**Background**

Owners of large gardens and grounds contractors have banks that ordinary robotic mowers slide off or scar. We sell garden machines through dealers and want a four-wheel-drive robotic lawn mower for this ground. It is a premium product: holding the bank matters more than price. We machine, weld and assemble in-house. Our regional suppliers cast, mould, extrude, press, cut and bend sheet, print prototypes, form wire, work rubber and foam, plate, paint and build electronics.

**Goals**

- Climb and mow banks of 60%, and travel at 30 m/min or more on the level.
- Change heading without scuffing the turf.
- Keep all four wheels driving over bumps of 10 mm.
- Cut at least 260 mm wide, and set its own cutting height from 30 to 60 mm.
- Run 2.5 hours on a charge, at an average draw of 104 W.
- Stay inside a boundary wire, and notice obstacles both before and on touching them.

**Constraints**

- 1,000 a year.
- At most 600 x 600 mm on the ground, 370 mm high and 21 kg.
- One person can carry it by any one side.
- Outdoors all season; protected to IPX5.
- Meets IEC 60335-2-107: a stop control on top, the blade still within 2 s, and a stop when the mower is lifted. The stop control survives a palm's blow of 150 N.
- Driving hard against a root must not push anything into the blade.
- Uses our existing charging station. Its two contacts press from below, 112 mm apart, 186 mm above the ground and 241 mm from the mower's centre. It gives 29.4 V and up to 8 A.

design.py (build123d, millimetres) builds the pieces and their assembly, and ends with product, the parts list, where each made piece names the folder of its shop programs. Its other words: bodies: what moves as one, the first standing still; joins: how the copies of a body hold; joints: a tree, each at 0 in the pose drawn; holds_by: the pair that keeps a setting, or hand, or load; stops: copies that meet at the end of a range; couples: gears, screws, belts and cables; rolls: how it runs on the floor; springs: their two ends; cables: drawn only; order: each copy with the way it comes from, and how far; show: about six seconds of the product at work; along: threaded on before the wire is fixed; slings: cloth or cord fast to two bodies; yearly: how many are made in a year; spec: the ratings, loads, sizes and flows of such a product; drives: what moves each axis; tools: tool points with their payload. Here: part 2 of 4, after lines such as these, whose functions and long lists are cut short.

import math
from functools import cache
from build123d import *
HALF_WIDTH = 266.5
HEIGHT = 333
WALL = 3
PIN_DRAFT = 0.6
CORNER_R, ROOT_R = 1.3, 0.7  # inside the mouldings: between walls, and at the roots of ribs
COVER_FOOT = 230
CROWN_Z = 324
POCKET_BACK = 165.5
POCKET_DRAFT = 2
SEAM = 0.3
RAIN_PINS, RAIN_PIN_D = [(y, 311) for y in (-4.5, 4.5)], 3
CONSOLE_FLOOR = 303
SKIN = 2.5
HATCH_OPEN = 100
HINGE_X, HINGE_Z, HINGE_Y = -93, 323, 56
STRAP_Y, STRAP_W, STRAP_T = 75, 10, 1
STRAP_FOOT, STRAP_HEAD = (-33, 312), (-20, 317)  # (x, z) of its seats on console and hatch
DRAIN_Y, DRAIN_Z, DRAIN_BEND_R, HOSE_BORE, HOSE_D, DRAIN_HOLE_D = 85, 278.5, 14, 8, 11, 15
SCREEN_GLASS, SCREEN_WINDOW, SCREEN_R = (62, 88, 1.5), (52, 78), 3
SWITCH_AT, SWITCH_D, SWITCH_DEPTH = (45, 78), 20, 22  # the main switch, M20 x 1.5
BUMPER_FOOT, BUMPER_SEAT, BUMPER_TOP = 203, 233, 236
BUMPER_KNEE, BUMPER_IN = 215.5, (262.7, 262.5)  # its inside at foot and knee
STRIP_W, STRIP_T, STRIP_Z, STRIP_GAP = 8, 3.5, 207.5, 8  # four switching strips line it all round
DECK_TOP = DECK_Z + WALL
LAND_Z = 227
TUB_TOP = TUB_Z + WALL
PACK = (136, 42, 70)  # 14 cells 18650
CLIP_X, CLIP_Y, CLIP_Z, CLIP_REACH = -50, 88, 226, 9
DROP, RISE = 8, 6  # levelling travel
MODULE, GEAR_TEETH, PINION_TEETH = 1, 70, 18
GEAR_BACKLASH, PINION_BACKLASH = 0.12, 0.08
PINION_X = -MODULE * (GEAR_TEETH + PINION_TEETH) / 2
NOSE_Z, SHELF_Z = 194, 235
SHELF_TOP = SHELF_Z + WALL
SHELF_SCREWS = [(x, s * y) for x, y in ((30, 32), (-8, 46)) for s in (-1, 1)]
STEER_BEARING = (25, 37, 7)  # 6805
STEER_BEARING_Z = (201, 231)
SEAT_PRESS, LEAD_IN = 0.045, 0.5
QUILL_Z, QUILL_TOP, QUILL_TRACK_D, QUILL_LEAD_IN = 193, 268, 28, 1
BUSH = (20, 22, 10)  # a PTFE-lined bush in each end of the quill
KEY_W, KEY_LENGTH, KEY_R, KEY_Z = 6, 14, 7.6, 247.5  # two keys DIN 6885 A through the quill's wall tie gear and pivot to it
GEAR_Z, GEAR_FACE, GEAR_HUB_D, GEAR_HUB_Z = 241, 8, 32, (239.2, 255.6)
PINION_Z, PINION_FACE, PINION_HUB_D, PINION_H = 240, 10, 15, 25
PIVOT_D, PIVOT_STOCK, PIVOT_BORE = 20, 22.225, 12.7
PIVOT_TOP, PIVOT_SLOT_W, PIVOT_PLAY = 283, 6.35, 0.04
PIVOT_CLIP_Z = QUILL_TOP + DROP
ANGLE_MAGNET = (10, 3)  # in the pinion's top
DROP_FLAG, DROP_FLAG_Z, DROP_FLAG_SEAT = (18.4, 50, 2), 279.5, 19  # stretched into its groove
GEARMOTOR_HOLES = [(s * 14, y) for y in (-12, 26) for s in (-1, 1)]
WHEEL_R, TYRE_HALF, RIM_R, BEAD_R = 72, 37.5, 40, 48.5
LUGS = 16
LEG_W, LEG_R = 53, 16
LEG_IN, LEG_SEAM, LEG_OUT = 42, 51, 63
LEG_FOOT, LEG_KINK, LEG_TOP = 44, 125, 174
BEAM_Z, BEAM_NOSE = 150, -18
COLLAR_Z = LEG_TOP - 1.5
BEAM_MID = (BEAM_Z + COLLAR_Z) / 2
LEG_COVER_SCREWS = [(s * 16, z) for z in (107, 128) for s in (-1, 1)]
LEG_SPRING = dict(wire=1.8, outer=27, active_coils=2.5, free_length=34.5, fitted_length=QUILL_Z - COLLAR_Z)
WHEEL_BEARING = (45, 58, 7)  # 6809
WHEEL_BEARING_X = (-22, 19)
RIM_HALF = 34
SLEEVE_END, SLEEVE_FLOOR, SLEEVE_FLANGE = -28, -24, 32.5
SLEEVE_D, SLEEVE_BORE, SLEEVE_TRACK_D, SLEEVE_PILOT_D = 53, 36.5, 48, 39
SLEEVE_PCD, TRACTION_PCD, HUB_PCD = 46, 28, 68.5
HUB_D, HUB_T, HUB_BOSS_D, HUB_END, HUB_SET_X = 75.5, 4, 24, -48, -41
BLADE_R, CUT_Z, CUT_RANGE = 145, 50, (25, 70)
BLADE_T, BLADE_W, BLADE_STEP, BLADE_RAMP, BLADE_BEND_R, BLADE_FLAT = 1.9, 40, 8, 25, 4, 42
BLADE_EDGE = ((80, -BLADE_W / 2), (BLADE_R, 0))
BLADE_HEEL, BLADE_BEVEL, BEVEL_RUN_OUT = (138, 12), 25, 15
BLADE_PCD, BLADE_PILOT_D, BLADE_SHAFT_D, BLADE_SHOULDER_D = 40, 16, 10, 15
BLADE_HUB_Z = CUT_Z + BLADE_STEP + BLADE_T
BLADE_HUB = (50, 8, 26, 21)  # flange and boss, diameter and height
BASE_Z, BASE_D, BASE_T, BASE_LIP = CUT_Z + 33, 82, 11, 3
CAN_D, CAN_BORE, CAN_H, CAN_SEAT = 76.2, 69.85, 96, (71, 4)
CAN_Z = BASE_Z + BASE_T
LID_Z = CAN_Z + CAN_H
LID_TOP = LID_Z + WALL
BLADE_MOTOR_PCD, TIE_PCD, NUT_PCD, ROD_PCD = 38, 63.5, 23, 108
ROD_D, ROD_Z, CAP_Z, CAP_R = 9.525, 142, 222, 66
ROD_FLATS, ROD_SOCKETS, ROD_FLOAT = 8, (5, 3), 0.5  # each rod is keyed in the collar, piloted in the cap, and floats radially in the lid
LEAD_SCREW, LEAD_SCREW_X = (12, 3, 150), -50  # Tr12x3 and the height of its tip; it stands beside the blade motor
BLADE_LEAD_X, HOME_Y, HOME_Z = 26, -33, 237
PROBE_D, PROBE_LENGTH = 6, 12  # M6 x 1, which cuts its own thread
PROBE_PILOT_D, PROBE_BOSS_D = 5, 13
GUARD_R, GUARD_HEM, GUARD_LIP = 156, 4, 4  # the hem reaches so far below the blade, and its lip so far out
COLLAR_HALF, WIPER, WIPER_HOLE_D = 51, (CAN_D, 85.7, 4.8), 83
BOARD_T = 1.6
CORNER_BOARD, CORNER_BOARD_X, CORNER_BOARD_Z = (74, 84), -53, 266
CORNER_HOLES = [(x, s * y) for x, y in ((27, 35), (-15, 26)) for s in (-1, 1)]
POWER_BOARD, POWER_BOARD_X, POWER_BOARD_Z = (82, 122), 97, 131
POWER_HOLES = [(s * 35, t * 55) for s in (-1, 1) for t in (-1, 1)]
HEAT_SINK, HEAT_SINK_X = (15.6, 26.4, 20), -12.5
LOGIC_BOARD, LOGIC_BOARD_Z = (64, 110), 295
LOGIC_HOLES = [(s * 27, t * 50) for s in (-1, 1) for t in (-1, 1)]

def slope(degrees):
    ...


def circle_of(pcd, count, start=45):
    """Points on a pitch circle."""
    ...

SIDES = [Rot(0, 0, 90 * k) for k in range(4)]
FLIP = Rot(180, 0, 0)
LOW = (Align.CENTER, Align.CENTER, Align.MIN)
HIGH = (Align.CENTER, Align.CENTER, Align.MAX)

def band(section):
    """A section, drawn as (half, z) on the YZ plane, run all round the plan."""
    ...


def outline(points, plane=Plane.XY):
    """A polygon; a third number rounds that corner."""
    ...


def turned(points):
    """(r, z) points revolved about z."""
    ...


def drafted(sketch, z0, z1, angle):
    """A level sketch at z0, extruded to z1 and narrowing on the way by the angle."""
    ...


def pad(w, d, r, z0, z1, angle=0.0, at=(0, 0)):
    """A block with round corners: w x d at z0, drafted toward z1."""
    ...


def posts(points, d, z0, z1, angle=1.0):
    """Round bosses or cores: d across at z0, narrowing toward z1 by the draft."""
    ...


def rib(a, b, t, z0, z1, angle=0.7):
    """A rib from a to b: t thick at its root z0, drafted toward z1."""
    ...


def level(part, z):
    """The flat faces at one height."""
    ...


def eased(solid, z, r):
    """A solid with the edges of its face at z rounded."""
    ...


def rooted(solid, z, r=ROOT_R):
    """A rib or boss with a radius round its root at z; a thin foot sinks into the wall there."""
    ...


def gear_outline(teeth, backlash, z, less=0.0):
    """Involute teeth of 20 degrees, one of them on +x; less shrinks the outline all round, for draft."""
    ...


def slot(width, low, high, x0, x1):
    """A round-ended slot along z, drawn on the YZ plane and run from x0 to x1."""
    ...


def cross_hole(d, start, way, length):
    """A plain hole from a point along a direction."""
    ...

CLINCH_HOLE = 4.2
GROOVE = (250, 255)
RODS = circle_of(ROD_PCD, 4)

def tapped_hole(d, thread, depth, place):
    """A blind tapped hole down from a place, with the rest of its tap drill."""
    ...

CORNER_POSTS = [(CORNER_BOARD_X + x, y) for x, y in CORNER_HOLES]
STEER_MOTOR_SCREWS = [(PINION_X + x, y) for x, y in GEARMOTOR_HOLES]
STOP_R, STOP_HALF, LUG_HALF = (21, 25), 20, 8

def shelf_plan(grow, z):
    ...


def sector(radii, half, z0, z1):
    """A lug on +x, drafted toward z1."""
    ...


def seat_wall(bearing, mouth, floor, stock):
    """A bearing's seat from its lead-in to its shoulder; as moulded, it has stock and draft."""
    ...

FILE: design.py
@cache
def make_steering_housing(stock=0.0):
    shoulder, low, high = STEER_BEARING[1] / 2 - 1.2, STEER_BEARING_Z[0] + STEER_BEARING[2], STEER_BEARING_Z[1]
    with BuildPart() as part:
        loft([shelf_plan(0, SHELF_Z), shelf_plan(-0.2, SHELF_TOP + 6)], ruled=True)
        loft([shelf_plan(-2.6, SHELF_TOP), shelf_plan(-2.4, SHELF_TOP + 6)], ruled=True, mode=Mode.SUBTRACT)
        fillet(level(part, SHELF_TOP).edges(), CORNER_R)
        add(rooted(*posts([(0, 0)], 43.8, SHELF_Z, NOSE_Z, 0.6), SHELF_Z, CORNER_R))
        add([rooted(rib(Vector(p).normalized() * 20, Vector(p) - Vector(p).normalized() * 7, 2.4, SHELF_Z, SHELF_Z - 16), SHELF_Z) for p in SHELF_SCREWS])
        # Four fins keep the O-ring in the chassis
        add([rib(Vector(p).normalized() * 20, Vector(p).normalized() * 23.6, 2.4, SHELF_Z, DECK_TOP + 5.3) for p in SHELF_SCREWS])
        add([rooted(post, SHELF_TOP) for post in posts(CORNER_POSTS, 7.4, SHELF_TOP, CORNER_BOARD_Z)])
        add(Rot(0, 0, 180) * sector(STOP_R, STOP_HALF, SHELF_TOP, SHELF_TOP + 2.8))
        lower, upper = seat_wall(STEER_BEARING, NOSE_Z, low, stock), seat_wall(STEER_BEARING, SHELF_TOP, high, stock)
        add(turned([(0, NOSE_Z), *lower, (shoulder, low), (shoulder + 0.25, high), *reversed(upper), (0, SHELF_TOP)]), mode=Mode.SUBTRACT)
        add([hole for points, d in ((SHELF_SCREWS, 5.5), (STEER_MOTOR_SCREWS, 3.4), ([(PINION_X, 0)], 14.1)) for hole in posts(points, d, SHELF_Z, SHELF_TOP, 0)], mode=Mode.SUBTRACT)
        add(posts(CORNER_POSTS, 2.3, CORNER_BOARD_Z, CORNER_BOARD_Z - 9.5, PIN_DRAFT) + posts(CORNER_POSTS, 3, SHELF_Z, CORNER_BOARD_Z - 11.5), mode=Mode.SUBTRACT)
    return part.part


QUILL_CLIP = (23.9, 1.3)  # DIN 471 groove for 25
QUILL_CLIP_Z = (STEER_BEARING_Z[1] + STEER_BEARING[2], GEAR_HUB_Z[1] + 0.1)  # one ring holds the bearings, the other the gear
QUILL_GROOVE = (22.5, QUILL_Z + BUSH[2] + 2, QUILL_Z + BUSH[2] + 4)  # for an O-ring 20 x 1.5 that wipes the pivot: diameter, from, to
QUILL_BORE, BUSH_Z = 20.4, (QUILL_Z, QUILL_TOP - BUSH[2])
KEY_ENDS = (KEY_Z - KEY_LENGTH / 2, KEY_Z + KEY_LENGTH / 2)
KEY_PRESS, KEY_PLAY, KEY_SLIDE = 0.02, 0.04, 0.1  # a key's fit in the quill, the gear and the pivot


@cache
def make_quill():
    r, slip, track = STEER_BEARING[0] / 2 + 0.005, STEER_BEARING[0] / 2 - 0.02, QUILL_TRACK_D / 2
    shoulder, seat, bore, low, high = STEER_BEARING_Z[0], BUSH[1] / 2, QUILL_BORE / 2, QUILL_Z + BUSH[2], BUSH_Z[1]
    with BuildPart() as part:
        add(turned([
            (seat + 0.3, QUILL_Z), (track - 0.4, QUILL_Z), (track, QUILL_Z + QUILL_LEAD_IN), (track, shoulder - 1), (track - 0.4, shoulder), (r, shoulder), (r, QUILL_CLIP_Z[0] + 2), (slip, QUILL_CLIP_Z[0] + 3),
            (slip, QUILL_TOP - 0.4), (slip - 0.4, QUILL_TOP), (seat + 0.3, QUILL_TOP), (seat, QUILL_TOP - 0.5), (seat, high), (bore, high), (bore, low), (seat, low), (seat, QUILL_Z + 0.5),
        ]))
        add([Pos(0, 0, z) * make_ring(QUILL_CLIP[0], QUILL_TRACK_D, QUILL_CLIP[1]) for z in QUILL_CLIP_Z], mode=Mode.SUBTRACT)
        add(posts([(0, 0)], *QUILL_GROOVE, 0), mode=Mode.SUBTRACT)
        add(slot(KEY_W - KEY_PRESS, *KEY_ENDS, -track, track), mode=Mode.SUBTRACT)
    return part.part


GEAR_KEYWAY_R = KEY_R + KEY_W + 0.1


@cache
def make_steering_gear(stock=0.0):
    """As cast, its bore has stock and draft, and no keyways."""
    top, (foot, head), hub, bore = GEAR_Z + GEAR_FACE, GEAR_HUB_Z, GEAR_HUB_D / 2, STEER_BEARING[0] / 2
    with BuildPart() as part:
        loft([gear_outline(GEAR_TEETH, GEAR_BACKLASH, GEAR_Z), gear_outline(GEAR_TEETH, GEAR_BACKLASH, top, GEAR_FACE * slope(PIN_DRAFT))], ruled=True)
        add(turned([(0, GEAR_Z), (31.2, GEAR_Z), (31, top - 2), (0, top - 2)]), mode=Mode.SUBTRACT)
        add([rib(a, b, 2, top - 1, GEAR_Z + 1, 2) for a, b in zip(circle_of(29, 6, 0), circle_of(64, 6, 0))])
        # The lug meets the housing's stop just past either end of the steering range
        add(sector(STOP_R, LUG_HALF, top - 1, SHELF_TOP + 0.6))
        add(turned([(0, foot), (hub - 0.2, foot), (hub, top - 1), (hub - 0.2, head), (0, head)]))
        add(turned([(0, foot), (bore + LEAD_IN, foot), (bore - stock, foot + LEAD_IN + stock), (bore - 1.7 * stock, head), (0, head)]), mode=Mode.SUBTRACT)
        if not stock:
            with Locations((0, 0, foot)):
                Box(2 * GEAR_KEYWAY_R, KEY_W + KEY_PLAY, head - foot, align=LOW, mode=Mode.SUBTRACT)
    return part.part


PINION_SET_Z, PINION_SHAFT = 13.5, 17
MAGNET_SEAT = (ANGLE_MAGNET[0] + 0.1, PINION_H - ANGLE_MAGNET[1])


@cache
def make_pinion():
    with BuildPart() as part:
        extrude(gear_outline(PINION_TEETH, PINION_BACKLASH, 0), PINION_FACE)
        add(turned([(0, PINION_FACE), (PINION_HUB_D / 2, PINION_FACE), (PINION_HUB_D / 2, PINION_H - 0.3), (PINION_HUB_D / 2 - 0.3, PINION_H), (0, PINION_H)]))
        Cylinder(4, PINION_H, align=LOW, mode=Mode.SUBTRACT)
        Cone(4 + LEAD_IN, 4, LEAD_IN, align=LOW, mode=Mode.SUBTRACT)
        add(posts([(0, 0)], *MAGNET_SEAT, PINION_H, 0), mode=Mode.SUBTRACT)
        add(cross_hole(4, (0, 0, PINION_SET_Z), (1, 0, 0), PINION_HUB_D), mode=Mode.SUBTRACT)
    return part.part


PIVOT_CLIP = (19, 1.3)  # DIN 471 groove for 20
PIVOT_SET_X, LEAD_SEAL_Z = 9.2, 215
KEYWAY_R, KEYWAY_Z, PIVOT_SLOT_Z = KEY_R - 0.1, KEY_ENDS[0] - RISE - 0.5, BEAM_MID + 4.5


@cache
def make_pivot():
    seat, run, stock, bore = PIVOT_D / 2 + 0.02, (PIVOT_D - PIVOT_PLAY) / 2, PIVOT_STOCK / 2, PIVOT_BORE / 2
    groove, collar = PIVOT_CLIP[0] / 2, QUILL_Z - RISE
    with BuildPart() as part:
        add(turned([
            (bore, BEAM_Z), (seat - 0.5, BEAM_Z), (seat, BEAM_Z + 1), (seat, COLLAR_Z), (stock, COLLAR_Z), (stock, collar), (run, collar), (run, PIVOT_CLIP_Z), (groove, PIVOT_CLIP_Z),
            (groove, PIVOT_CLIP_Z + PIVOT_CLIP[1]), (run, PIVOT_CLIP_Z + PIVOT_CLIP[1]), (run, PIVOT_TOP - 0.5), (run - 0.5, PIVOT_TOP), (bore + 0.5, PIVOT_TOP), (bore, PIVOT_TOP - 0.85),
        ]))
        add(Pos(0, 0, DROP_FLAG_Z) * make_ring(DROP_FLAG_SEAT, PIVOT_STOCK, DROP_FLAG[2]), mode=Mode.SUBTRACT)
        # Two keyways slide on the keys; a flat takes the set screw; the lead is laid, with its plug on, into the slot in the foot
        add([slot(KEY_W + KEY_SLIDE, KEYWAY_Z, PIVOT_TOP + KEY_W, s * KEYWAY_R, s * stock) for s in (-1, 1)], mode=Mode.SUBTRACT)
        with Locations((-PIVOT_SET_X - 2, 0, BEAM_MID)):
            Box(4, PIVOT_D, 8, mode=Mode.SUBTRACT)
        add(slot(PIVOT_SLOT_W, BEAM_Z - PIVOT_SLOT_W, PIVOT_SLOT_Z, 0, stock), mode=Mode.SUBTRACT)
    return part.part


# ---------------------------------------------------------------- leg and wheel
def leg_section(x, half, foot, top, r_foot, r_top):
    return outline([(-half, foot, r_foot), (half, foot, r_foot), (half, top, r_top), (-half, top, r_top)], Plane.YZ.offset(x))


SLEEVE_SCREWS = circle_of(SLEEVE_PCD, 4)
LEG_FLOOR = LEG_IN + 3.5
LEG_CORE_D = 37.5
WEB_Y, WEB_X, WEB_Z = 21, 57, (92, 108, 140, 166)  # two webs carry the arm's bending into the beam


@cache
def leg_room():
    """The tray behind the leg cover, and the beam's hollow."""
    half = LEG_W / 2 - SKIN
    with BuildPart() as part:
        loft([leg_section(LEG_SEAM, half, LEG_FOOT + SKIN, LEG_TOP - 4, LEG_R - SKIN, 3), leg_section(LEG_FLOOR, half - 0.3, LEG_FOOT + SKIN + 0.3, LEG_TOP - 4.3, LEG_R - SKIN - 0.3, 3)], ruled=True)
        loft([leg_section(LEG_FLOOR, WEB_Y - 0.3, BEAM_Z + 2.6, LEG_TOP - 4.5, 3, 3), leg_section(BEAM_NOSE + 6, 10.8, BEAM_Z + 4.1, LEG_TOP - 6, 3, 3)], ruled=True)
    return part.part


def leg_webs():
    """They thicken the tray's sides, and stand on into the leg cover."""
    half, (foot, full, kink, top) = LEG_W / 2, WEB_Z
    strip = lambda x, y0, y1: outline([(y0, foot), (y1, foot), (y1, LEG_TOP - 3), (y0, LEG_TOP - 3)], Plane.YZ.offset(x))
    side = [(LEG_FLOOR - 1, foot), (WEB_X, full), (WEB_X, kink), (WEB_X - 3.6, top), (LEG_SEAM, top + 1), (LEG_SEAM, LEG_TOP), (LEG_FLOOR - 1, LEG_TOP)]
    with BuildPart() as part:
        loft([strip(LEG_FLOOR - 1, WEB_Y - 0.25, half - 1.5), strip(LEG_SEAM, WEB_Y, half - 1.5)], ruled=True)
        loft([strip(LEG_SEAM, WEB_Y, half - 2.6), strip(WEB_X, WEB_Y + 0.25, half - 2.8)], ruled=True)
        extrude(outline(side, Plane.XZ), LEG_W, both=True, mode=Mode.INTERSECT)
        mirror(about=Plane.XZ)
    return part.part


@cache
def leg_casting():
    half = LEG_W / 2
    with BuildPart() as part:
        loft([leg_section(LEG_SEAM, half, LEG_FOOT, LEG_TOP, LEG_R, 5), leg_section(LEG_IN, half - 0.3, LEG_FOOT + 0.3, LEG_TOP - 0.3, LEG_R - 0.3, 5)], ruled=True)
        loft([leg_section(LEG_IN, half - 0.6, BEAM_Z - 0.8, LEG_TOP - 0.4, 4, 5), leg_section(BEAM_NOSE, 13.5, BEAM_Z + 0.1, LEG_TOP - 1.3, 4, 5)], ruled=True)
        add(leg_room(), mode=Mode.SUBTRACT)
        add(leg_webs())
        add(Solid.make_cone(LEG_CORE_D / 2, LEG_CORE_D / 2 + 0.1, LEG_FLOOR - LEG_IN, Plane((LEG_IN, 0, WHEEL_R), z_dir=(1, 0, 0))), mode=Mode.SUBTRACT)
    return part.part


@cache
def make_leg():
    with BuildPart() as part:
        add(leg_casting())
        # Seats of pivot, spring and motor sleeve
        with Locations((0, 0, COLLAR_Z)):
            Cylinder(LEG_SPRING["outer"] / 2 + 0.5, 3, align=LOW, mode=Mode.SUBTRACT)
            Cylinder(PIVOT_D / 2, COLLAR_Z - BEAM_Z + 2, align=HIGH, mode=Mode.SUBTRACT)
            Cone(PIVOT_D / 2, PIVOT_D / 2 + LEAD_IN, LEAD_IN, align=HIGH, mode=Mode.SUBTRACT)
        add(Solid.make_cone(SLEEVE_PILOT_D / 2 + LEAD_IN, SLEEVE_PILOT_D / 2, LEAD_IN, Plane((LEG_IN, 0, WHEEL_R), z_dir=(1, 0, 0))), mode=Mode.SUBTRACT)
        add(cross_hole(5, (0, 0, BEAM_MID), (-1, 0, 0), 1 - BEAM_NOSE), mode=Mode.SUBTRACT)
        holes = [(SLEEVE_PILOT_D, 0, WHEEL_R), *((3.4, y, WHEEL_R + z) for y, z in SLEEVE_SCREWS), *((3.4, y, z) for y, z in LEG_COVER_SCREWS)]
        add([cross_hole(d, (LEG_IN, y, z), (1, 0, 0), LEG_FLOOR - LEG_IN) for d, y, z in holes], mode=Mode.SUBTRACT)
    return part.part


@cache
def leg_shell(wall):
    half = LEG_W / 2 - wall
    with BuildPart() as part:
        loft([leg_section(LEG_SEAM - wall, half, LEG_FOOT + wall - wall / 2, LEG_TOP - wall, LEG_R - wall, 5 - wall), leg_section(LEG_OUT - wall, half - 0.6, LEG_FOOT + 7 + wall, LEG_TOP - 1 - wall, LEG_R - wall, 5 - wall)], ruled=True)
        # The face is straight up to the kink, and leans in above it
        side = [(LEG_SEAM - 5, LEG_FOOT - 5), (LEG_OUT + 5, LEG_FOOT - 5), (LEG_OUT + 5, LEG_KINK - 30), (LEG_SEAM + 4.5 - wall, LEG_TOP + 2), (LEG_SEAM - 5, LEG_TOP + 2)]
        side[2] = (LEG_OUT - wall + 30 * (LEG_OUT - LEG_SEAM - 4.5) / (LEG_TOP + 2 - LEG_KINK), LEG_KINK - 30)
        extrude(outline(side, Plane.XZ), LEG_W, both=True, mode=Mode.INTERSECT)
        faces = [f for f in part.faces() if f.normal_at().X > 0.95]
        rim = [e for f in faces for e in f.edges() if sum(e.is_same(g) for h in faces for g in h.edges()) == 1]
        fillet(rim, 3 - wall)
    return part.part


@cache
def make_leg_cover():
    with BuildPart() as part:
        add(leg_shell(0))
        add(leg_shell(2), mode=Mode.SUBTRACT)
        for y, z in LEG_COVER_SCREWS:
            add(Solid.make_cone(3, 3.3, LEG_OUT - 1.8 - LEG_FLOOR, Plane((LEG_FLOOR, y, z), z_dir=(1, 0, 0))))
            add(Solid.make_cone(1.17, 1, LEG_OUT - 2.6 - LEG_FLOOR, Plane((LEG_FLOOR, y, z), z_dir=(1, 0, 0))), mode=Mode.SUBTRACT)
    return part.part


SLEEVE_CLIP = (42.5, 1.85)  # DIN 471 groove for 45
SLEEVE_GROOVE = (38.4, 36, 38)  # for an O-ring 36 x 1.5 round the motor: diameter, from, to
SLEEVE_THREAD = (7.3, 8.1)  # tapped and drilled depth
TRACTION_SCREWS = circle_of(TRACTION_PCD, 4)


@cache
def make_motor_sleeve():
    r, track, flange, pilot = WHEEL_BEARING[0] / 2 - 0.01, SLEEVE_TRACK_D / 2, SLEEVE_D / 2, SLEEVE_PILOT_D / 2 - 0.02
    clip, shoulder, groove = WHEEL_BEARING_X[0], WHEEL_BEARING_X[1] + WHEEL_BEARING[2], SLEEVE_CLIP[0] / 2
    with BuildPart() as part:
        add(turned([
            (11, SLEEVE_END), (r - 1, SLEEVE_END), (r, SLEEVE_END + 1), (r, clip - SLEEVE_CLIP[1]), (groove, clip - SLEEVE_CLIP[1]), (groove, clip), (r, clip), (r, shoulder),
            (track - 0.4, shoulder), (track, shoulder + 1), (track, SLEEVE_FLANGE), (flange, SLEEVE_FLANGE), (flange, LEG_IN), (pilot, LEG_IN), (pilot, LEG_IN + 2.2), (pilot - 0.3, LEG_IN + 2.5),
            (SLEEVE_BORE / 2 + 0.3, LEG_IN + 2.5), (SLEEVE_BORE / 2, LEG_IN + 2.2), (SLEEVE_BORE / 2, SLEEVE_FLOOR), (11, SLEEVE_FLOOR),
        ]))
        add(posts([(0, 0)], *SLEEVE_GROOVE, 0) + posts(TRACTION_SCREWS, 3.4, SLEEVE_END, SLEEVE_FLOOR, 0), mode=Mode.SUBTRACT)
        add([tapped_hole(3, *SLEEVE_THREAD, Location((*p, LEG_IN))) for p in SLEEVE_SCREWS], mode=Mode.SUBTRACT)
    return part.part


HUB_SCREWS = circle_of(HUB_PCD, 6, 0)


@cache
def make_rim(stock=0.0):
    shoulder, inner, outer = WHEEL_BEARING[1] / 2 - 1.1, WHEEL_BEARING_X[0] + WHEEL_BEARING[2], WHEEL_BEARING_X[1]
    bead = TYRE_HALF - 9
    with BuildPart() as part:
        add(turned([
            (RIM_R - 0.5, -RIM_HALF), (RIM_R, 1 - RIM_HALF), (RIM_R, -bead), (RIM_R + 0.5, -bead), (RIM_R + 0.9, 0), (RIM_R + 0.5, bead), (RIM_R, bead), (RIM_R, RIM_HALF - 1), (RIM_R - 0.5, RIM_HALF),
            *seat_wall(WHEEL_BEARING, RIM_HALF, outer, stock), (shoulder, outer), (shoulder - 0.3, 0), (shoulder, inner), *reversed(seat_wall(WHEEL_BEARING, -RIM_HALF, inner, stock)),
        ]))
        # Cored from both faces between six spokes
        for s in (-1, 1):
            with BuildPart(mode=Mode.PRIVATE) as core:
                add(turned([(31.6, s * RIM_HALF), (37.7, s * RIM_HALF), (37.3, s * 1.5), (32, s * 1.5)]))
                add([rib(a, b, 3, 0, s * (RIM_HALF + 1 if s < 0 else RIM_HALF - 5), 0.6) for a, b in zip(circle_of(60, 6, 15 + 15 * s), circle_of(80, 6, 15 + 15 * s))], mode=Mode.SUBTRACT)
                if s < 0:
                    add(posts(HUB_SCREWS, 7.4, 0, -RIM_HALF - 1, 0.6), mode=Mode.SUBTRACT)
            add(core.part, mode=Mode.SUBTRACT)
        add(posts(HUB_SCREWS, 2.35, -RIM_HALF, 11 - RIM_HALF, PIN_DRAFT) + posts(HUB_SCREWS, 4.2, 1.5, 13 - RIM_HALF, PIN_DRAFT), mode=Mode.SUBTRACT)
    return part.part


TYRE_WALL, LUG_H = 2.2, 4
CARCASS = ((WHEEL_R - LUG_H, 0), (63.6, 24), (BEAD_R, 35.8))  # crown, shoulder and bead as (r, z)
# Rows of lugs: z, r, tilt, length round the tyre, width across, and stagger in pitches
LUG_ROWS = [(6.5, 67.7, 4, 13, 9, 0), (19, 65.3, 17, 11, 9, 0.5), (29.5, 59.8, 46, 14, 10, 0)]
# Low ribs on the flanks, likewise: each shoulder lug's tail, and a short rib and two thin bars between the lugs
FLANK_ROWS = [(34.3, 53.2, 68, 7, 8, 0), (33.4, 54.5, 58, 4, 7, 0.5), (30.6, 58.8, 47, 5, 1.4, 0.5), (28.4, 60.7, 37, 5, 1.4, 0.5)]
FLANK_RIB_H = 1.4


def carcass(wall):
    """The tyre's body down to the axis, less a wall."""
    (crown_r, _), (shoulder_r, shoulder_z), (bead_r, bead_z) = CARCASS
    with BuildPart() as part:
        with BuildSketch(Plane.XZ):
            with BuildLine():
                tread = ThreePointArc((shoulder_r - 0.94 * wall, 0.34 * wall - shoulder_z), (crown_r - wall, 0), (shoulder_r - 0.94 * wall, shoulder_z - 0.34 * wall))
                for s in (0, 1):
                    flank = TangentArc(tread @ s, (bead_r, (2 * s - 1) * (bead_z - wall)), tangent=(tread % s) * (2 * s - 1))
                    Line(flank @ 1, (0, (flank @ 1).Y))
                Line((0, wall - bead_z), (0, bead_z - wall))
            make_face()
        revolve(axis=Axis.Z)
    return part.part


def tyre_row(z, r, tilt, stagger):
    """A row's places on both halves of the tyre, with x out of the rubber."""
    return [Rot(0, 0, (k + stagger + (s > 0) / 2) * 360 / LUGS) * Pos(r, 0, s * z) * Rot(0, -s * tilt, 0) for s in (-1, 1) for k in range(LUGS)]


@cache
def make_tyre():
    bead = TYRE_HALF - 9
    with BuildPart() as part:
        add(carcass(0))
        for z, r, tilt, length, width, stagger in LUG_ROWS:
            with BuildPart(mode=Mode.PRIVATE) as lug:
                with BuildSketch(Plane.YZ.offset(-1.6)):
                    Rectangle(length + 1.5, width + 1.5)
                with BuildSketch(Plane.YZ.offset(LUG_H)):
                    Rectangle(length - 0.5, width - 0.5)
                loft(ruled=True)
                with Locations((LUG_H, 0, 0)):
                    Box(2.4, length - 6, width - 5.5, mode=Mode.SUBTRACT)
            add([place * lug.part for place in tyre_row(z, r, tilt, stagger)])
        for z, r, tilt, length, width, stagger in FLANK_ROWS:
            flank_rib = Solid.make_box(FLANK_RIB_H + 1.2, length, width, Plane((-1.2, -length / 2, -width / 2)))
            add([place * flank_rib for place in tyre_row(z, r, tilt, stagger)])
        add(carcass(TYRE_WALL), mode=Mode.SUBTRACT)
        for s in (-1, 1):
            add(turned([(RIM_R, s * bead), (RIM_R + SKIN, s * bead), (RIM_R + SKIN + 0.5, s * (TYRE_HALF - 3)), (BEAD_R, s * (TYRE_HALF - 3)), (BEAD_R, s * TYRE_HALF, 1), (RIM_R, s * TYRE_HALF)]))
        Cylinder(RIM_R + 0.02, 2 * TYRE_HALF, mode=Mode.SUBTRACT)
    return part.part


INSERT_HALF, INSERT_BORE_R = 28, RIM_R + 0.5


@cache
def make_tyre_insert():
    """Firm closed-cell foam fills the tyre and carries the load, which sinks it about 2 mm."""
    with BuildPart() as part:
        add(carcass(TYRE_WALL))
        add(turned([(INSERT_BORE_R, 0), (INSERT_BORE_R + 0.5, INSERT_HALF, 3), (WHEEL_R, INSERT_HALF), (WHEEL_R, -INSERT_HALF), (INSERT_BORE_R + 0.5, -INSERT_HALF, 3)]), mode=Mode.INTERSECT)
    return part.part


HUB_SPIGOT = (57.8, 7, 50)  # diameter, length, bore
HUB_GROOVE = (55.7, 2, 2.5)  # for an O-ring 55 x 1.5: diameter, width, distance from the face
HUB_RECESS, HUB_BORE_END = -32, -44


@cache
def make_drive_hub():
    face, back = -RIM_HALF, -RIM_HALF - HUB_T
    (spigot, length, bore), (groove, width, gap) = HUB_SPIGOT, HUB_GROOVE
    with BuildPart() as part:
        add(turned([
            (0, HUB_END), (HUB_BOSS_D / 2 - 1, HUB_END), (HUB_BOSS_D / 2, HUB_END + 1), (HUB_BOSS_D / 2, back), (HUB_D / 2 - 0.5, back), (HUB_D / 2, back + 0.5), (HUB_D / 2, face),
            (spigot / 2, face), (spigot / 2, face + gap), (groove / 2, face + gap), (groove / 2, face + gap + width), (spigot / 2, face + gap + width), (spigot / 2, face + length - 0.5), (spigot / 2 - 0.5, face + length),
            (bore / 2, face + length), (bore / 2, HUB_RECESS), (4 + LEAD_IN, HUB_RECESS), (4, HUB_RECESS - LEAD_IN), (4, HUB_BORE_END), (0, HUB_BORE_END - 4 * slope(31)),
        ]))
        add(posts(HUB_SCREWS, 3.2, back, face, 0), mode=Mode.SUBTRACT)
        # One set screw bears on the shaft's flat, and one across it
        add([cross_hole(5, (0, 0, HUB_SET_X), out, HUB_BOSS_D) for out in ((0, 1, 0), (1, 0, 0))], mode=Mode.SUBTRACT)
    return part.part


# ---------------------------------------------------------------- cutting unit
TIES, NUT_HOLES, GUARD_SCREWS = circle_of(TIE_PCD, 4), circle_of(NUT_PCD, 3, 60), circle_of(TIE_PCD, 4, 0)
LEAD_AT, NUT_SCREWS = (LEAD_SCREW_X, 0), [(LEAD_SCREW_X + x, y) for x, y in NUT_HOLES]
BLADE_MOTOR_SCREWS, BLADE_SCREWS = circle_of(BLADE_MOTOR_PCD, 4), circle_of(BLADE_PCD, 4)
LIFT_MOTOR = Pos(*LEAD_AT, CAP_Z + WALL) * Rot(0, 0, 90) * Rot(0, 180, 0)
LIFT_MOTOR_SCREWS = [(LEAD_SCREW_X - y, x) for x, y in GEARMOTOR_HOLES]
LIFT = (CUT_RANGE[0] - CUT_Z, CUT_RANGE[1] - CUT_Z)
ROD_FOOT, ROD_HEAD, ROD_PLAY = ROD_Z - ROD_SOCKETS[0], CAP_Z + ROD_SOCKETS[1], 0.1

@cache
def make_guide_collar():
    """The wiper is shut in between its seat here and the chassis."""
    bore, top, seat, seat_top = CAN_D / 2 + 0.2, TUB_TOP + 3.5, WIPER[1] / 2, TUB_TOP + WIPER[2]
    with BuildPart() as part:
        add(pad(2 * COLLAR_HALF, 2 * COLLAR_HALF, 13, TUB_TOP, top, 2))
        add(turned([(0, top), (seat + 2.7, top), (seat + 2.6, seat_top + 1.5), (bore + 3.2, seat_top + 3), (bore + 2.9, ROD_Z + 3), (0, ROD_Z + 3)]))
        add(posts(RODS, 13.8, top, ROD_Z))
        add([rib(a, b, 2.2, top, ROD_Z - 3) for a, b in zip(circle_of(CAN_D + 2, 4), circle_of(ROD_PCD - 8, 4))])
        add(turned([(0, TUB_TOP), (seat, TUB_TOP), (seat - 0.05, seat_top), (bore, seat_top), (bore + 0.2, ROD_Z + 3), (0, ROD_Z + 3)]), mode=Mode.SUBTRACT)
        add(turned([(46.1, TUB_TOP), (48.9, TUB_TOP), (48.8, TUB_TOP + 1.5), (46.2, TUB_TOP + 1.5)]), mode=Mode.SUBTRACT)
        add(posts(RODS, 5.9, TUB_TOP, ROD_FOOT, 0.6), mode=Mode.SUBTRACT)
        with BuildSketch(Plane.XY.offset(ROD_FOOT), mode=Mode.PRIVATE) as socket:
            Circle((ROD_D + ROD_PLAY) / 2)
            Rectangle(2 * ROD_D, ROD_FLATS + ROD_PLAY, mode=Mode.INTERSECT)
        add([Pos(*p) * drafted(socket.sketch, ROD_FOOT, ROD_Z, -PIN_DRAFT) for p in RODS], mode=Mode.SUBTRACT)
    return part.part


ROD_THREAD = (13, 16)  # tapped and drilled depth
ROD_FLAT_LENGTH = ROD_SOCKETS[0] + 0.5


def make_guide_rod():
    r, length = ROD_D / 2, ROD_HEAD - ROD_FOOT
    with BuildPart() as part:
        add(turned([(0, 0), (r - 0.5, 0), (r, 0.5), (r, length - 0.5), (r - 0.5, length), (0, length)]))
        add([tapped_hole(5, *ROD_THREAD, place) for place in (FLIP, Location((0, 0, length)))], mode=Mode.SUBTRACT)
        with Locations(*[(0, s * (ROD_FLATS / 2 + 1)) for s in (-1, 1)]):
            Box(ROD_D, 2, ROD_FLAT_LENGTH, align=LOW, mode=Mode.SUBTRACT)
    return part.part


CAP_EAR, CAP_RIM = (86, 24), 8  # reach and half width of the ear under the lift motor, and the rim's depth


def cap_body(wall, top):
    """The cap's round plan with its ear, less a wall, from the foot of the rim up."""
    (reach, half), foot = CAP_EAR, CAP_Z - CAP_RIM
    with BuildSketch(Plane.XY.offset(foot)) as sketch:
        Circle(CAP_R - wall)
        Rectangle(reach - wall, 2 * (half - wall), align=(Align.MAX, Align.CENTER))
        tips, roots = sketch.vertices().group_by(Axis.X)[:2]
        fillet(tips, 9 - wall)
        fillet([sketch.vertices().sort_by_distance(root)[0] for root in roots], 6 + wall)
    return drafted(sketch.sketch, foot, top, 1.5)


@cache
def make_lift_cap():
    top = CAP_Z + WALL
    with BuildPart() as part:
        add(cap_body(0, top))
        fillet(part.edges().group_by(Axis.Z)[-1], CORNER_R + 2.4)
        add(eased(cap_body(2.4, CAP_Z), CAP_Z, CORNER_R), mode=Mode.SUBTRACT)
        add([rooted(rib(a, b, 2.4, top, top + 10), top) for k, (a, b) in enumerate(zip(circle_of(60, 8), circle_of(ROD_PCD - 13, 8))) if k in (0, 1, 2, 4, 6)])
        add(posts([(0, HOME_Y)], PROBE_BOSS_D, top, HOME_Z) + posts(RODS, 14.6, top, ROD_HEAD + WALL))
        add(posts([(0, HOME_Y)], PROBE_PILOT_D + 0.15, CAP_Z, HOME_Z, 0.55), mode=Mode.SUBTRACT)
        add(posts(RODS, ROD_D + 2 * ROD_PLAY, CAP_Z, ROD_HEAD) + posts(RODS, 5.5, ROD_HEAD, ROD_HEAD + WALL, 0), mode=Mode.SUBTRACT)
        add(posts(LIFT_MOTOR_SCREWS, 3.4, CAP_Z, top, 0) + posts([LEAD_AT], 14.1, CAP_Z, top, 0), mode=Mode.SUBTRACT)
        add(pad(34, 16, 7, CAP_Z, top, 0, (BLADE_LEAD_X + 13, 0)), mode=Mode.SUBTRACT)
    return part.part


@cache
def make_carrier_lid():
    low, high, near = ROD_Z - LIFT[0], CAP_Z - LIFT[1], [Vector(p) for p in RODS if p[0] < 0]
    with BuildSketch(Plane.XY.offset(LID_Z)) as throat:
        with PolarLocations(ROD_PCD / 2, 4, 45):
            SlotCenterToCenter(2 * ROD_FLOAT, ROD_D + 0.3)
    with BuildPart() as part:
        add(posts([(0, 0)], BASE_D, LID_Z, LID_TOP, 2))
        add([rib(a, b, 14, LID_Z, LID_TOP, 2) for a, b in zip(circle_of(CAN_D, 4), RODS)])
        # An ear carries the lead nut, and is braced to the two nearest bushes
        extrude(outline([(0, 0), tuple(near[0])[:2], (LEAD_SCREW_X - 17, 10, 8), (LEAD_SCREW_X - 17, -10, 8), tuple(near[1])[:2]], Plane.XY.offset(LID_Z)), WALL, dir=(0, 0, 1))
        add([rooted(rib(p + (Vector(LEAD_AT) - p).normalized() * 6, Vector(LEAD_AT) + (p - Vector(LEAD_AT)).normalized() * 7, 2.4, LID_Z, LID_Z - 10), LID_Z) for p in near])
        add(rooted(*posts([LEAD_AT], 20.6, LID_Z, LID_Z - 10), LID_Z))
        add([Pos(*p) * turned([(0, low), (7.6, low), (8, LID_Z), (7.8, high), (0, high)]) for p in RODS])
        add([rooted(rib(a, b, 2.4, LID_TOP, high - 2), LID_TOP) for a, b in zip(circle_of(CAN_D + 1, 4), circle_of(ROD_PCD - 12, 4))])
        add([Rot(0, 0, 90 * k) * sector((CAN_SEAT[0] / 2 - 2.3, CAN_SEAT[0] / 2 - 0.25), 25, LID_Z, LID_Z - 3) for k in range(4)])
        add(posts(NUT_SCREWS, 6.2, LID_Z, LID_Z - 10) + [rooted(*posts([(0, HOME_Y)], 11.6, LID_TOP, LID_TOP + 2), LID_TOP)])
        add([drafted(face, LID_Z, z, -PIN_DRAFT) for face in throat.sketch.faces() for z in (low, high)], mode=Mode.SUBTRACT)
        add(posts(TIES, 4.5, LID_Z, LID_TOP, 0) + posts([(BLADE_LEAD_X, 0)], 10, LID_Z, LID_TOP, 0) + posts([LEAD_AT], 16.5, LID_TOP, LID_Z - 10, 0.55), mode=Mode.SUBTRACT)
        add(posts(NUT_SCREWS, 2.4, LID_TOP, LID_Z - 10, PIN_DRAFT) + posts([(0, HOME_Y)], 8.1, LID_TOP, LID_TOP + 2, 0), mode=Mode.SUBTRACT)
    return part.part


def make_carrier_tube():
    outer, inner, seat = CAN_D / 2, CAN_BORE / 2, CAN_SEAT[0] / 2
    with BuildPart() as part:
        add(turned([(inner, 0), (outer - 0.5, 0), (outer, 0.5), (outer, CAN_H - 1.5), (outer - 0.7, CAN_H), (seat, CAN_H), (seat, CAN_H - CAN_SEAT[1]), (inner, CAN_H - CAN_SEAT[1] - 1)]))
    return part.part


BASE_SEAL, BASE_PILOT, BASE_HOLE_D = (24, 5), (25, 2.5), 17
BASE_THREAD = (7.2, 8.4)  # tapped and drilled depth: blind, to keep water out
TIE_LENGTH, TIE_DEPTH = 112, 6


@cache
def make_carrier_base():
    r, lip, top, pilot, seal = BASE_D / 2, CAN_D / 2 + 0.05, BASE_T + BASE_LIP, BASE_PILOT[0] / 2, BASE_SEAL[0] / 2
    with BuildPart() as part:
        add(turned([
            (seal + LEAD_IN, 0), (r - 0.5, 0), (r, 0.5), (r, top), (lip + LEAD_IN, top), (lip, top - LEAD_IN), (lip, BASE_T), (pilot + LEAD_IN, BASE_T), (pilot, BASE_T - LEAD_IN),
            (pilot, BASE_T - BASE_PILOT[1]), (BASE_HOLE_D / 2, BASE_T - BASE_PILOT[1]), (BASE_HOLE_D / 2, BASE_SEAL[1]), (seal, BASE_SEAL[1]), (seal, LEAD_IN),
        ]))
        add(posts(BLADE_MOTOR_SCREWS, 4.5, 0, BASE_T, 0), mode=Mode.SUBTRACT)
        add([tapped_hole(4, *BASE_THREAD, Location((*p, BASE_T))) for p in TIES], mode=Mode.SUBTRACT)
        add([tapped_hole(4, *BASE_THREAD, Pos(*p) * FLIP) for p in GUARD_SCREWS], mode=Mode.SUBTRACT)
    return part.part


# The guard's hole passes the blade hub, so it comes off by its own screws
GUARD_TOP = [(BLADE_HUB[0] / 2 + 0.6, BASE_Z), (BASE_D / 2 + 2, BASE_Z), (GUARD_R - 3, CUT_Z + 22), (GUARD_R, CUT_Z - GUARD_HEM)]


GUARD_RIBS = 16


@cache
def make_blade_guard():
    """Ribs on the dish and a lip round the hem keep it off the blade when the wheels push it against a root."""
    hole, flat, shoulder, (hem_r, hem_z) = GUARD_TOP
    lip = [(hem_r, hem_z + WALL, 1), (hem_r + GUARD_LIP - 0.1, hem_z + WALL), (hem_r + GUARD_LIP, hem_z), (hem_r - WALL, hem_z)]
    with BuildPart() as part:
        add(turned([hole, flat, (*shoulder, 10), *lip, (shoulder[0] - 2.7, shoulder[1] - 2.8, 7), (flat[0], BASE_Z - WALL), (hole[0], BASE_Z - WALL)]))
        with BuildPart(mode=Mode.PRIVATE) as ribs:
            add([rib(a, b, 2.2, shoulder[1] - 4, BASE_Z + 1) for a, b in zip(circle_of(2 * flat[0], GUARD_RIBS), circle_of(2 * shoulder[0], GUARD_RIBS))])
            add(turned([(flat[0], BASE_Z - 1), (shoulder[0] - 6, shoulder[1] - 1), (shoulder[0] - 40, BASE_Z), (flat[0], BASE_Z)]), mode=Mode.INTERSECT)
        add(ribs.part)
        add(posts(GUARD_SCREWS, 4.5, BASE_Z, BASE_Z - WALL, 0), mode=Mode.SUBTRACT)
    return part.part


BLADE_SET_Z = 14
# The shaft ends short of the hub's foot, so that its screw clamps the hub against the shoulder
BLADE_HUB_FOOT, BLADE_SHOULDER_Z = BLADE_HUB_Z - BLADE_T + 0.2, BLADE_HUB_Z + BLADE_HUB[3]
BLADE_SHAFT_END = BLADE_HUB_FOOT + 0.5


@cache
def make_blade_hub():
    flange_d, flange, boss_d, height = BLADE_HUB
    pilot = BLADE_PILOT_D / 2 - 0.1
    with BuildPart() as part:
        add(turned([
            (BLADE_SHAFT_D / 2, 0.2 - BLADE_T), (pilot, 0.2 - BLADE_T), (pilot, 0), (flange_d / 2, 0), (flange_d / 2, flange - 0.5), (flange_d / 2 - 0.5, flange),
            (boss_d / 2, flange), (boss_d / 2, height - 0.5), (boss_d / 2 - 0.5, height), (BLADE_SHAFT_D / 2 + LEAD_IN, height), (BLADE_SHAFT_D / 2, height - LEAD_IN),
        ]))
        add(posts(BLADE_SCREWS, 5, 0, flange, 0), mode=Mode.SUBTRACT)
        add(cross_hole(5, (0, 0, BLADE_SET_Z), (1, 0, 0), boss_d), mode=Mode.SUBTRACT)
    return part.part


def blade_plan(shift=0.0):
    """The star as (x, y, corner radius); shift lengthens the arms, for the flat blank."""
    (root, _), tip, half = *BLADE_EDGE, BLADE_W / 2
    arm = [(root + shift, -half), (tip[0] + shift, tip[1]), (BLADE_HEEL[0] + shift, BLADE_HEEL[1]), (root + shift, half), (half, half, 15)]
    return [(*tuple(Vector(p[:2]).rotate(Axis.Z, turn))[:2], *p[2:]) for turn in range(0, 360, 90) for p in arm]


def blade_bevels():
    """Each cutting edge, from past the root to past the tip."""
    root, tip = (Vector(p) for p in BLADE_EDGE)
    way = (root - tip).normalized()
    return [[p.rotate(Axis.Z, turn) for p in (root + way * BEVEL_RUN_OUT, tip - way * 5)] for turn in range(0, 360, 90)]


@cache
def make_blade():
    run, lean, r = BLADE_STEP / slope(BLADE_RAMP), BLADE_T * slope(BLADE_RAMP / 2), BLADE_BEND_R
    top, low = BLADE_STEP + BLADE_T, BLADE_FLAT + run
    side = [(0, BLADE_STEP), (BLADE_FLAT, BLADE_STEP, r), (low, 0, r + BLADE_T), (BLADE_R + 1, 0), (BLADE_R + 1, BLADE_T), (low + lean, BLADE_T, r), (BLADE_FLAT + lean, top, r + BLADE_T), (0, top)]
    with BuildPart() as part:
        for place in SIDES:
            extrude(place * outline(side, Plane.XZ), BLADE_FLAT - 5, both=True)
        extrude(outline(blade_plan()), top, dir=(0, 0, 1), mode=Mode.INTERSECT)
        for a, b in blade_bevels():
            across = Plane(a, x_dir=Vector(0, 0, 1).cross(b - a), z_dir=b - a)
            extrude(outline([(-1, -slope(BLADE_BEVEL)), (6, 6 * slope(BLADE_BEVEL)), (-1, 6 * slope(BLADE_BEVEL))], across), (b - a).length, dir=b - a, mode=Mode.SUBTRACT)
        add(posts([(0, 0)], BLADE_PILOT_D, BLADE_STEP, top, 0) + posts(BLADE_SCREWS, 5.5, BLADE_STEP, top, 0), mode=Mode.SUBTRACT)
    return part.part


# ---------------------------------------------------------------- circuit boards
BOARD_CORNER_R, BOARD_HOLE_D = 4, 3.2


def board(size, holes):
    with BuildPart() as part:
        with BuildSketch():
            RectangleRounded(*size, BOARD_CORNER_R)
            with Locations(*holes):
                Circle(BOARD_HOLE_D / 2, mode=Mode.SUBTRACT)
        extrude(amount=BOARD_T)
    return part.part


def make_corner_board():
    return board(CORNER_BOARD, CORNER_HOLES)


def make_power_board():
    return board(POWER_BOARD, POWER_HOLES)


def make_logic_board():
    return board(LOGIC_BOARD, LOGIC_HOLES)


# ---------------------------------------------------------------- bought parts
def make_ring(bore, outside, width):
    with BuildPart() as part:
        Cylinder(outside / 2, width, align=LOW)
        if bore:
            Cylinder(bore / 2, width, align=LOW, mode=Mode.SUBTRACT)
    return part.part


def make_bearing_ring(size, inner):
    bore, outside, width = size
    step = 0.32 * (outside - bore)
    fit, face, edge = (bore / 2, (bore + step) / 2, 0.3) if inner else (outside / 2, (outside - step) / 2, -0.3)
    seals = [] if inner else [(face, width - 0.3), ((bore + step + 0.1) / 2, width - 0.3), ((bore + step + 0.1) / 2, 0.3), (face, 0.3)]
    return turned([(face, 0), (fit + edge, 0), (fit, 0.3), (fit, width - 0.3), (fit + edge, width), (face, width), *seals])


def make_lip_seal(bore, outside, width):
    r, big = bore / 2, outside / 2 + 0.1
    return turned([(r + 1, 0), (big, 0), (big, width), (big - 1, width), (big - 1, 1.2), (r + 1.8, 1.2), (r + 1.2, width - 1), (r, width - 1.5), (r, width - 2.2)])


def make_o_ring(bore, cord):
    with BuildPart() as part:
        Torus((bore + cord) / 2, cord / 2)
    return part.part


def make_circlip(groove, outside, t):
    with BuildPart() as part:
        add(make_ring(groove, outside, t))
        with Locations((0, outside / 2, 0)):
            Box(3, outside - groove + 2, t, align=LOW, mode=Mode.SUBTRACT)
    return part.part


def make_screw(d, length, head):
    """A socket screw. head: cap, button or set."""
    shank = [(0, -length), (0.38 * d, -length), (d / 2, 0.12 * d - length), (d / 2, 0)]
    big, high, key = {"cap": (1.5 * d + 1, d, max(d - 1, 2.5)), "button": (1.9 * d, 0.55 * d, max(d / 2 + 0.5, 2)), "set": (d, 0, d / 2)}[head]
    crest = {"cap": [(big / 2, 0), (big / 2, 0.9 * high), (0.45 * big, high)], "button": [(big / 2, 0), (big / 2, 0.35 * high, 0.2 * d), (0.39 * d, high)], "set": []}[head]
    with BuildPart() as part:
        add(turned([*shank, *crest, (0, high)]))
        with BuildSketch(Plane.XY.offset(high)):
            RegularPolygon(key / 2, 6, major_radius=False)
        extrude(amount=-0.35 * d, mode=Mode.SUBTRACT)
    return part.part


def make_tapping_screw(d, length, head_d=None, sunk=False):
    """A screw for plastics, with a cross recess."""
    big, high = (head_d or 1.9 * d) / 2, 0 if sunk else 0.83 * d
    crest = [(d / 2, d / 2 - big), (big, 0)] if sunk else [(d / 2, 0), (big, 0), (big, 0.57 * high), (0.62 * d, high)]
    with BuildPart() as part:
        add(turned([(0, -length), (0.1 * d, -length), (d / 2, 0.8 * d - length), *crest, (0, high)]))
        with BuildSketch(Plane.XY.offset(high)):
            Rectangle(0.9 * d, 0.2 * d)
            Rectangle(0.2 * d, 0.9 * d)
        extrude(amount=-0.25 * d, mode=Mode.SUBTRACT)
    return part.part


def make_insert(d, length):
    return turned([(d / 2, 0), (d / 2 + 0.5, 0), (d / 2 + 0.5, -length), (d / 2, -length)])


def make_pin(d, length):
    return turned([(0, 0), (0.4 * d, 0), (d / 2, 0.1 * d), (d / 2, length - 0.1 * d), (0.4 * d, length), (0, length)])


def make_stud(d, length):
    return turned([(0, -length), (0.4 * d, -length), (d / 2, 0.1 * d - length), (d / 2, -0.1 * d), (0.4 * d, 0), (0, 0)])


def make_lock_nut():
    with BuildPart() as part:
        with BuildSketch():
            RegularPolygon(3.5, 6, major_radius=False)
        extrude(amount=3.2)
        Cylinder(3.1, 5, align=LOW)
        Cylinder(2, 5, align=LOW, mode=Mode.SUBTRACT)
    return part.part


def make_clinch_nut():
    return turned([(1.5, -0.9), (CLINCH_HOLE / 2, -0.9), (CLINCH_HOLE / 2, 0), (3.15, 0), (3.15, 1.5), (1.5, 1.5)])


def make_main_seal():
    with BuildSketch(Plane.YZ) as section:
        with Locations((sum(GROOVE) / 2, (LAND_Z + COVER_FOOT) / 2)):
            Circle(2)
    return band(section.sketch)


def flatted_shaft(d, z0, z1, flat_from, way=(1, 0)):
    """A shaft with a flat 0.5 deep from flat_from to its end at z1."""
    with BuildPart() as part:
        r = d / 2 - 0.01
        add(turned([(0, z0), (r, z0), (r, z1 - math.copysign(LEAD_IN, z1 - z0)), (r - LEAD_IN, z1), (0, z1)]))
        with Locations((way[0] * d / 2, way[1] * d / 2, (flat_from + z1) / 2)):
            Box(1 if way[0] else d, 1 if way[1] else d, abs(z1 - flat_from), mode=Mode.SUBTRACT)
    return part.part


GEARMOTOR_END, GEARMOTOR_AXIS = 92, -16


def make_worm_gearmotor(bore):
    """Mounting face at z = 0, output toward +z, motor along +y."""
    with BuildPart() as part:
        add(pad(40, 58, 6, -27, 0, 0, (0, 9)))
        Cylinder(7, 2, align=LOW)
        add([cross_hole(28, (0, 38, GEARMOTOR_AXIS), (0, 1, 0), 44), cross_hole(25, (0, 82, GEARMOTOR_AXIS), (0, 1, 0), GEARMOTOR_END - 82)])
        add(posts(GEARMOTOR_HOLES, 3, 0, -7, 0) + posts([(0, 0)], bore + 0.04, -22, 2, 0), mode=Mode.SUBTRACT)
    return part.part


def make_steering_shaft():
    return flatted_shaft(8, -22, PINION_Z + PINION_SHAFT - SHELF_Z, PINION_Z - SHELF_Z + 1)


def make_lead_screw():
    return turned([(0, -22), (LEAD_SCREW[0] / 2, -22), (LEAD_SCREW[0] / 2, CAP_Z + WALL - LEAD_SCREW[2]), (0, CAP_Z + WALL - LEAD_SCREW[2])])


def make_lead_nut():
    with BuildPart() as part:
        add(turned([(LEAD_SCREW[0] / 2, -16), (8, -16), (8, 0), (15, 0), (15, 3), (LEAD_SCREW[0] / 2, 3)]))
        add(posts(NUT_HOLES, 3.2, 0, 3, 0), mode=Mode.SUBTRACT)
    return part.part


TRACTION_END = 53


def make_traction_motor():
    with BuildPart() as part:
        add(turned([(4.02, SLEEVE_FLOOR - 2), (10.98, SLEEVE_FLOOR - 2), (10.98, SLEEVE_FLOOR), (17.5, SLEEVE_FLOOR), (18, SLEEVE_FLOOR + 1), (18, 14), (17.5, 14), (17.5, 15), (18, 15), (18, LEG_FLOOR), (16.5, LEG_FLOOR), (16.5, TRACTION_END), (0, TRACTION_END), (0, -6), (4.02, -6)]))
        add(posts(TRACTION_SCREWS, 3, SLEEVE_FLOOR, SLEEVE_FLOOR + 6, 0), mode=Mode.SUBTRACT)
    return part.part


def make_traction_shaft():
    return flatted_shaft(8, -6, HUB_BORE_END + 0.5, HUB_RECESS + 2, (0, 1))


BLADE_MOTOR_H = 90


def make_blade_motor():
    bore, pilot, top = BLADE_SHOULDER_D / 2 + 0.02, BASE_PILOT[0] / 2 - 0.02, BLADE_MOTOR_H
    with BuildPart() as part:
        add(turned([(bore, -2), (pilot, -2), (pilot, 0), (28.5, 0), (28.5, top), (0, top), (0, top - 5), (bore, top - 5), (bore, top - 22), (15.5, top - 22), (15.5, 14), (bore, 14)]))
        add(posts(BLADE_MOTOR_SCREWS, 4, 0, 7, 0), mode=Mode.SUBTRACT)
    return part.part


def make_blade_rotor():
    end, shoulder, r, top = BLADE_SHAFT_END - CAN_Z, BLADE_SHOULDER_Z - CAN_Z, BLADE_SHOULDER_D / 2 - 0.01, BLADE_MOTOR_H
    with BuildPart() as part:
        add(turned([(0, shoulder), (r - 0.3, shoulder), (r, shoulder + 1), (r, top - 5.5), (0, top - 5.5)]))
        add(flatted_shaft(BLADE_SHAFT_D, shoulder, end, shoulder - 2))
        add(posts([(0, 0)], 30, 14.1, top - 22.1, 0))
        add(posts([(0, 0)], 5, end, end + 12, 0), mode=Mode.SUBTRACT)
    return part.part


def make_battery_pack():
    with BuildPart() as part:
        Box(*PACK, align=LOW)
        fillet(part.edges().filter_by(Axis.X), 9)
    return part.part


def make_eared_unit(w, d, h, ear):
    """A potted sensor or module on a foot with two screw holes."""
    with BuildPart() as part:
        add(pad(w, d, 2, 0, h))
        with BuildSketch():
            SlotCenterToCenter(2 * ear, 8)
            with Locations((-ear, 0), (ear, 0)):
                Circle(1.6, mode=Mode.SUBTRACT)
        extrude(amount=2)
    return part.part


def make_hall_probe():
    with BuildPart() as part:
        add(turned([(0, -PROBE_LENGTH), (PROBE_D / 2 - 0.7, -PROBE_LENGTH), (PROBE_D / 2, 1 - PROBE_LENGTH), (PROBE_D / 2, 0), (0, 0)]))
        with BuildSketch():
            RegularPolygon(4, 6, major_radius=False)
        extrude(amount=2)
    return part.part


def make_grommet(bore, hole, flanges=2):
    """For a wall of 3 mm that stands on z = 0; a second flange is a barb that snaps through."""
    r, big = hole / 2 + 0.15, hole / 2 + 2
    foot = [(bore / 2, -2), (r - 0.5, -2), (r + 0.7, 0), (r, 0)] if flanges == 2 else [(bore / 2, 0), (r, 0)]
    return turned([*foot, (r, WALL), (big, WALL), (big, WALL + 2), (bore / 2, WALL + 2)])


def make_drain_hose():
    bend = DRAIN_Z + DRAIN_BEND_R
    with BuildPart() as part:
        with BuildLine(Plane.YZ) as path:
            drop = Line((DRAIN_Y, CONSOLE_FLOOR - SKIN - 0.5), (DRAIN_Y, bend))
            elbow = TangentArc(drop @ 1, (DRAIN_Y + DRAIN_BEND_R, DRAIN_Z), tangent=(0, -1))
            Line(elbow @ 1, (POCKET_BACK + 5, DRAIN_Z))
        with BuildSketch(Plane((0, DRAIN_Y, CONSOLE_FLOOR - SKIN - 0.5))):
            Circle(HOSE_D / 2)
            Circle(HOSE_BORE / 2, mode=Mode.SUBTRACT)
        sweep(path=path.line)
    return part.part


def make_hatch_strap():
    """It lies folded under the shut hatch, and is taut when the hatch stands open."""
    (foot_x, foot_z), (head_x, head_z), hinge = STRAP_FOOT, STRAP_HEAD, Vector(HINGE_X, HINGE_Z)
    taut = (hinge + (Vector(STRAP_HEAD) - hinge).rotate(Axis.Z, HATCH_OPEN) - Vector(STRAP_FOOT)).length
    r, middle = (head_z - foot_z) / 2, (head_z + foot_z) / 2
    fold = (foot_x + head_x - taut + math.pi * (r - STRAP_T / 2)) / 2
    with BuildPart() as part:
        with BuildSketch(Plane.XZ):
            with Locations((fold, middle)):
                Circle(r)
                Circle(r - STRAP_T, mode=Mode.SUBTRACT)
                Rectangle(2 * r, 2 * r, align=(Align.MIN, Align.CENTER), mode=Mode.SUBTRACT)
            for x, z in ((foot_x, foot_z), (head_x, head_z - STRAP_T)):
                with Locations((fold, z)):
                    Rectangle(x + STRAP_W / 2 - fold, STRAP_T, align=(Align.MIN, Align.MIN))
        extrude(amount=STRAP_W / 2, both=True)
        add(posts([(foot_x, 0)], 3, foot_z, foot_z + STRAP_T, 0) + posts([(head_x, 0)], 3, head_z, head_z - STRAP_T, 0), mode=Mode.SUBTRACT)
    return part.part


def make_rain_sensor():
    """Two pins, potted in a block that is bonded over their holes in the pocket's wall."""
    z = RAIN_PINS[0][1]
    wall = lambda height: WALL + SEAM - POCKET_BACK - (CROWN_Z - height) * slope(POCKET_DRAFT) + 0.05
    with BuildPart() as part:
        extrude(outline([(wall(z - 5), z - 5), (wall(z) + 10, z - 5), (wall(z) + 10, z + 3), (wall(z + 3), z + 3)], Plane.XZ), 10, both=True)
        add([cross_hole(RAIN_PIN_D, (-POCKET_BACK - 13.5, y, z), (1, 0, 0), 20) for y, _ in RAIN_PINS])
    return part.part


def make_cable_clip():
    """A P-clip for a cable along x; its screw is at the origin."""
    with BuildPart() as part:
        with BuildSketch(Plane.YZ):
            with Locations((-CLIP_REACH, 4.2)):
                Circle(4.2)
            with Locations((-CLIP_REACH, 0)):
                Rectangle(CLIP_REACH + 4.5, 2.4, align=(Align.MIN, Align.MIN))
            with Locations((-CLIP_REACH, 4.2)):
                Circle(3, mode=Mode.SUBTRACT)
        extrude(amount=4.5, both=True)
        Cylinder(1.6, 2.4, align=LOW, mode=Mode.SUBTRACT)
    return part.part


def make_pivot_plug():
    return turned([(0, -1), (PIVOT_BORE / 2 + 1.5, -1), (PIVOT_BORE / 2 + 1.5, 0), (PIVOT_BORE / 2 + 0.15, 0), (PIVOT_BORE / 2 + 0.15, 3.4), (PIVOT_BORE / 2 - 0.3, 4), (0, 4)])


def make_ring_terminal():
    with BuildPart() as part:
        add(make_ring(4.3, 9, 0.8))
        with Locations((-8, 0, 0)):
            Box(9, 4, 0.8, align=LOW)
        add(cross_hole(5, (-9.5, 0, 2.5), (-1, 0, 0), 7))
    return part.part


def make_heat_sink():
    """It bridges the six transistors of the blade's driver."""
    w, d, h = HEAT_SINK
    with BuildPart() as part:
        Box(w, d, h, align=LOW)
        Box(w, d - 4, 1.15, align=LOW, mode=Mode.SUBTRACT)
        with Locations((0, 0, 3.5)), GridLocations(0, (d - 1.2) / 7, 1, 7):
            Box(w, (d - 1.2) / 7 - 1.2, h, align=LOW, mode=Mode.SUBTRACT)
    return part.part


def make_panel(w, d, t):
    return pad(w, d, 2, 0, t)


def make_touchscreen():
    """The module hangs under its cover glass."""
    with BuildPart() as part:
        add(pad(*SCREEN_GLASS[:2], 2 * SCREEN_R, 0, SCREEN_GLASS[2]))
        add(pad(SCREEN_WINDOW[0] - 1, SCREEN_WINDOW[1] - 1, SCREEN_R, 0, -4))
    return part.part


def make_main_switch():
    """Its bezel, with a gasket under it, stands on z = 0."""
    with BuildPart() as part:
        add(turned([(0, -SWITCH_DEPTH), (8.5, -SWITCH_DEPTH), (8.5, -10), (SWITCH_D / 2, -10), (SWITCH_D / 2, 0), (12, 0), (12, 2.5, 1), (0, 2.5)]))
        with BuildPart(mode=Mode.PRIVATE) as rocker:
            extrude(outline([(-8, 2.5), (8, 2.5), (8, 6), (0, 4), (-8, 3.5)], Plane.XZ), 8, both=True)
            Cylinder(8, 6, align=LOW, mode=Mode.INTERSECT)
        add(rocker.part)
    return part.part


def make_switch_nut():
    with BuildPart() as part:
        with BuildSketch():
            RegularPolygon(12, 6, major_radius=False)
            Circle(SWITCH_D / 2, mode=Mode.SUBTRACT)
        extrude(amount=4)
    return part.part


def make_switching_strip():
    """It is sold straight, and lies round one corner from the middle of a side to the middle of the next."""
    face = lambda z: BUMPER_IN[0] + (BUMPER_IN[1] - BUMPER_IN[0]) * (z - BUMPER_FOOT) / (BUMPER_KNEE - BUMPER_FOOT) - 0.02
    low, high = STRIP_Z - STRIP_W / 2, STRIP_Z + STRIP_W / 2
    with BuildPart() as part:
        add(band(outline([(face(low), low), (face(high), high), (face(high) - STRIP_T, high, 1.5), (face(low) - STRIP_T, low, 1.5)], Plane.YZ)))
        with Locations((-STRIP_GAP / 2, STRIP_GAP / 2, 0)):
            Box(HALF_WIDTH, HALF_WIDTH, HEIGHT, align=(Align.MAX, Align.MIN, Align.MIN), mode=Mode.INTERSECT)
    return part.part


def make_bush():
    bore, outside, length = BUSH
    r = outside / 2 + 0.02
    return turned([(bore / 2 + 0.2, 0), (r - 0.2, 0), (r, 0.5), (r, length - 0.5), (r - 0.2, length), (bore / 2 + 0.2, length), (bore / 2, length - 0.3), (bore / 2, 0.3)])


def make_key():
    return slot(KEY_W, -KEY_LENGTH / 2, KEY_LENGTH / 2, 0, KEY_W)
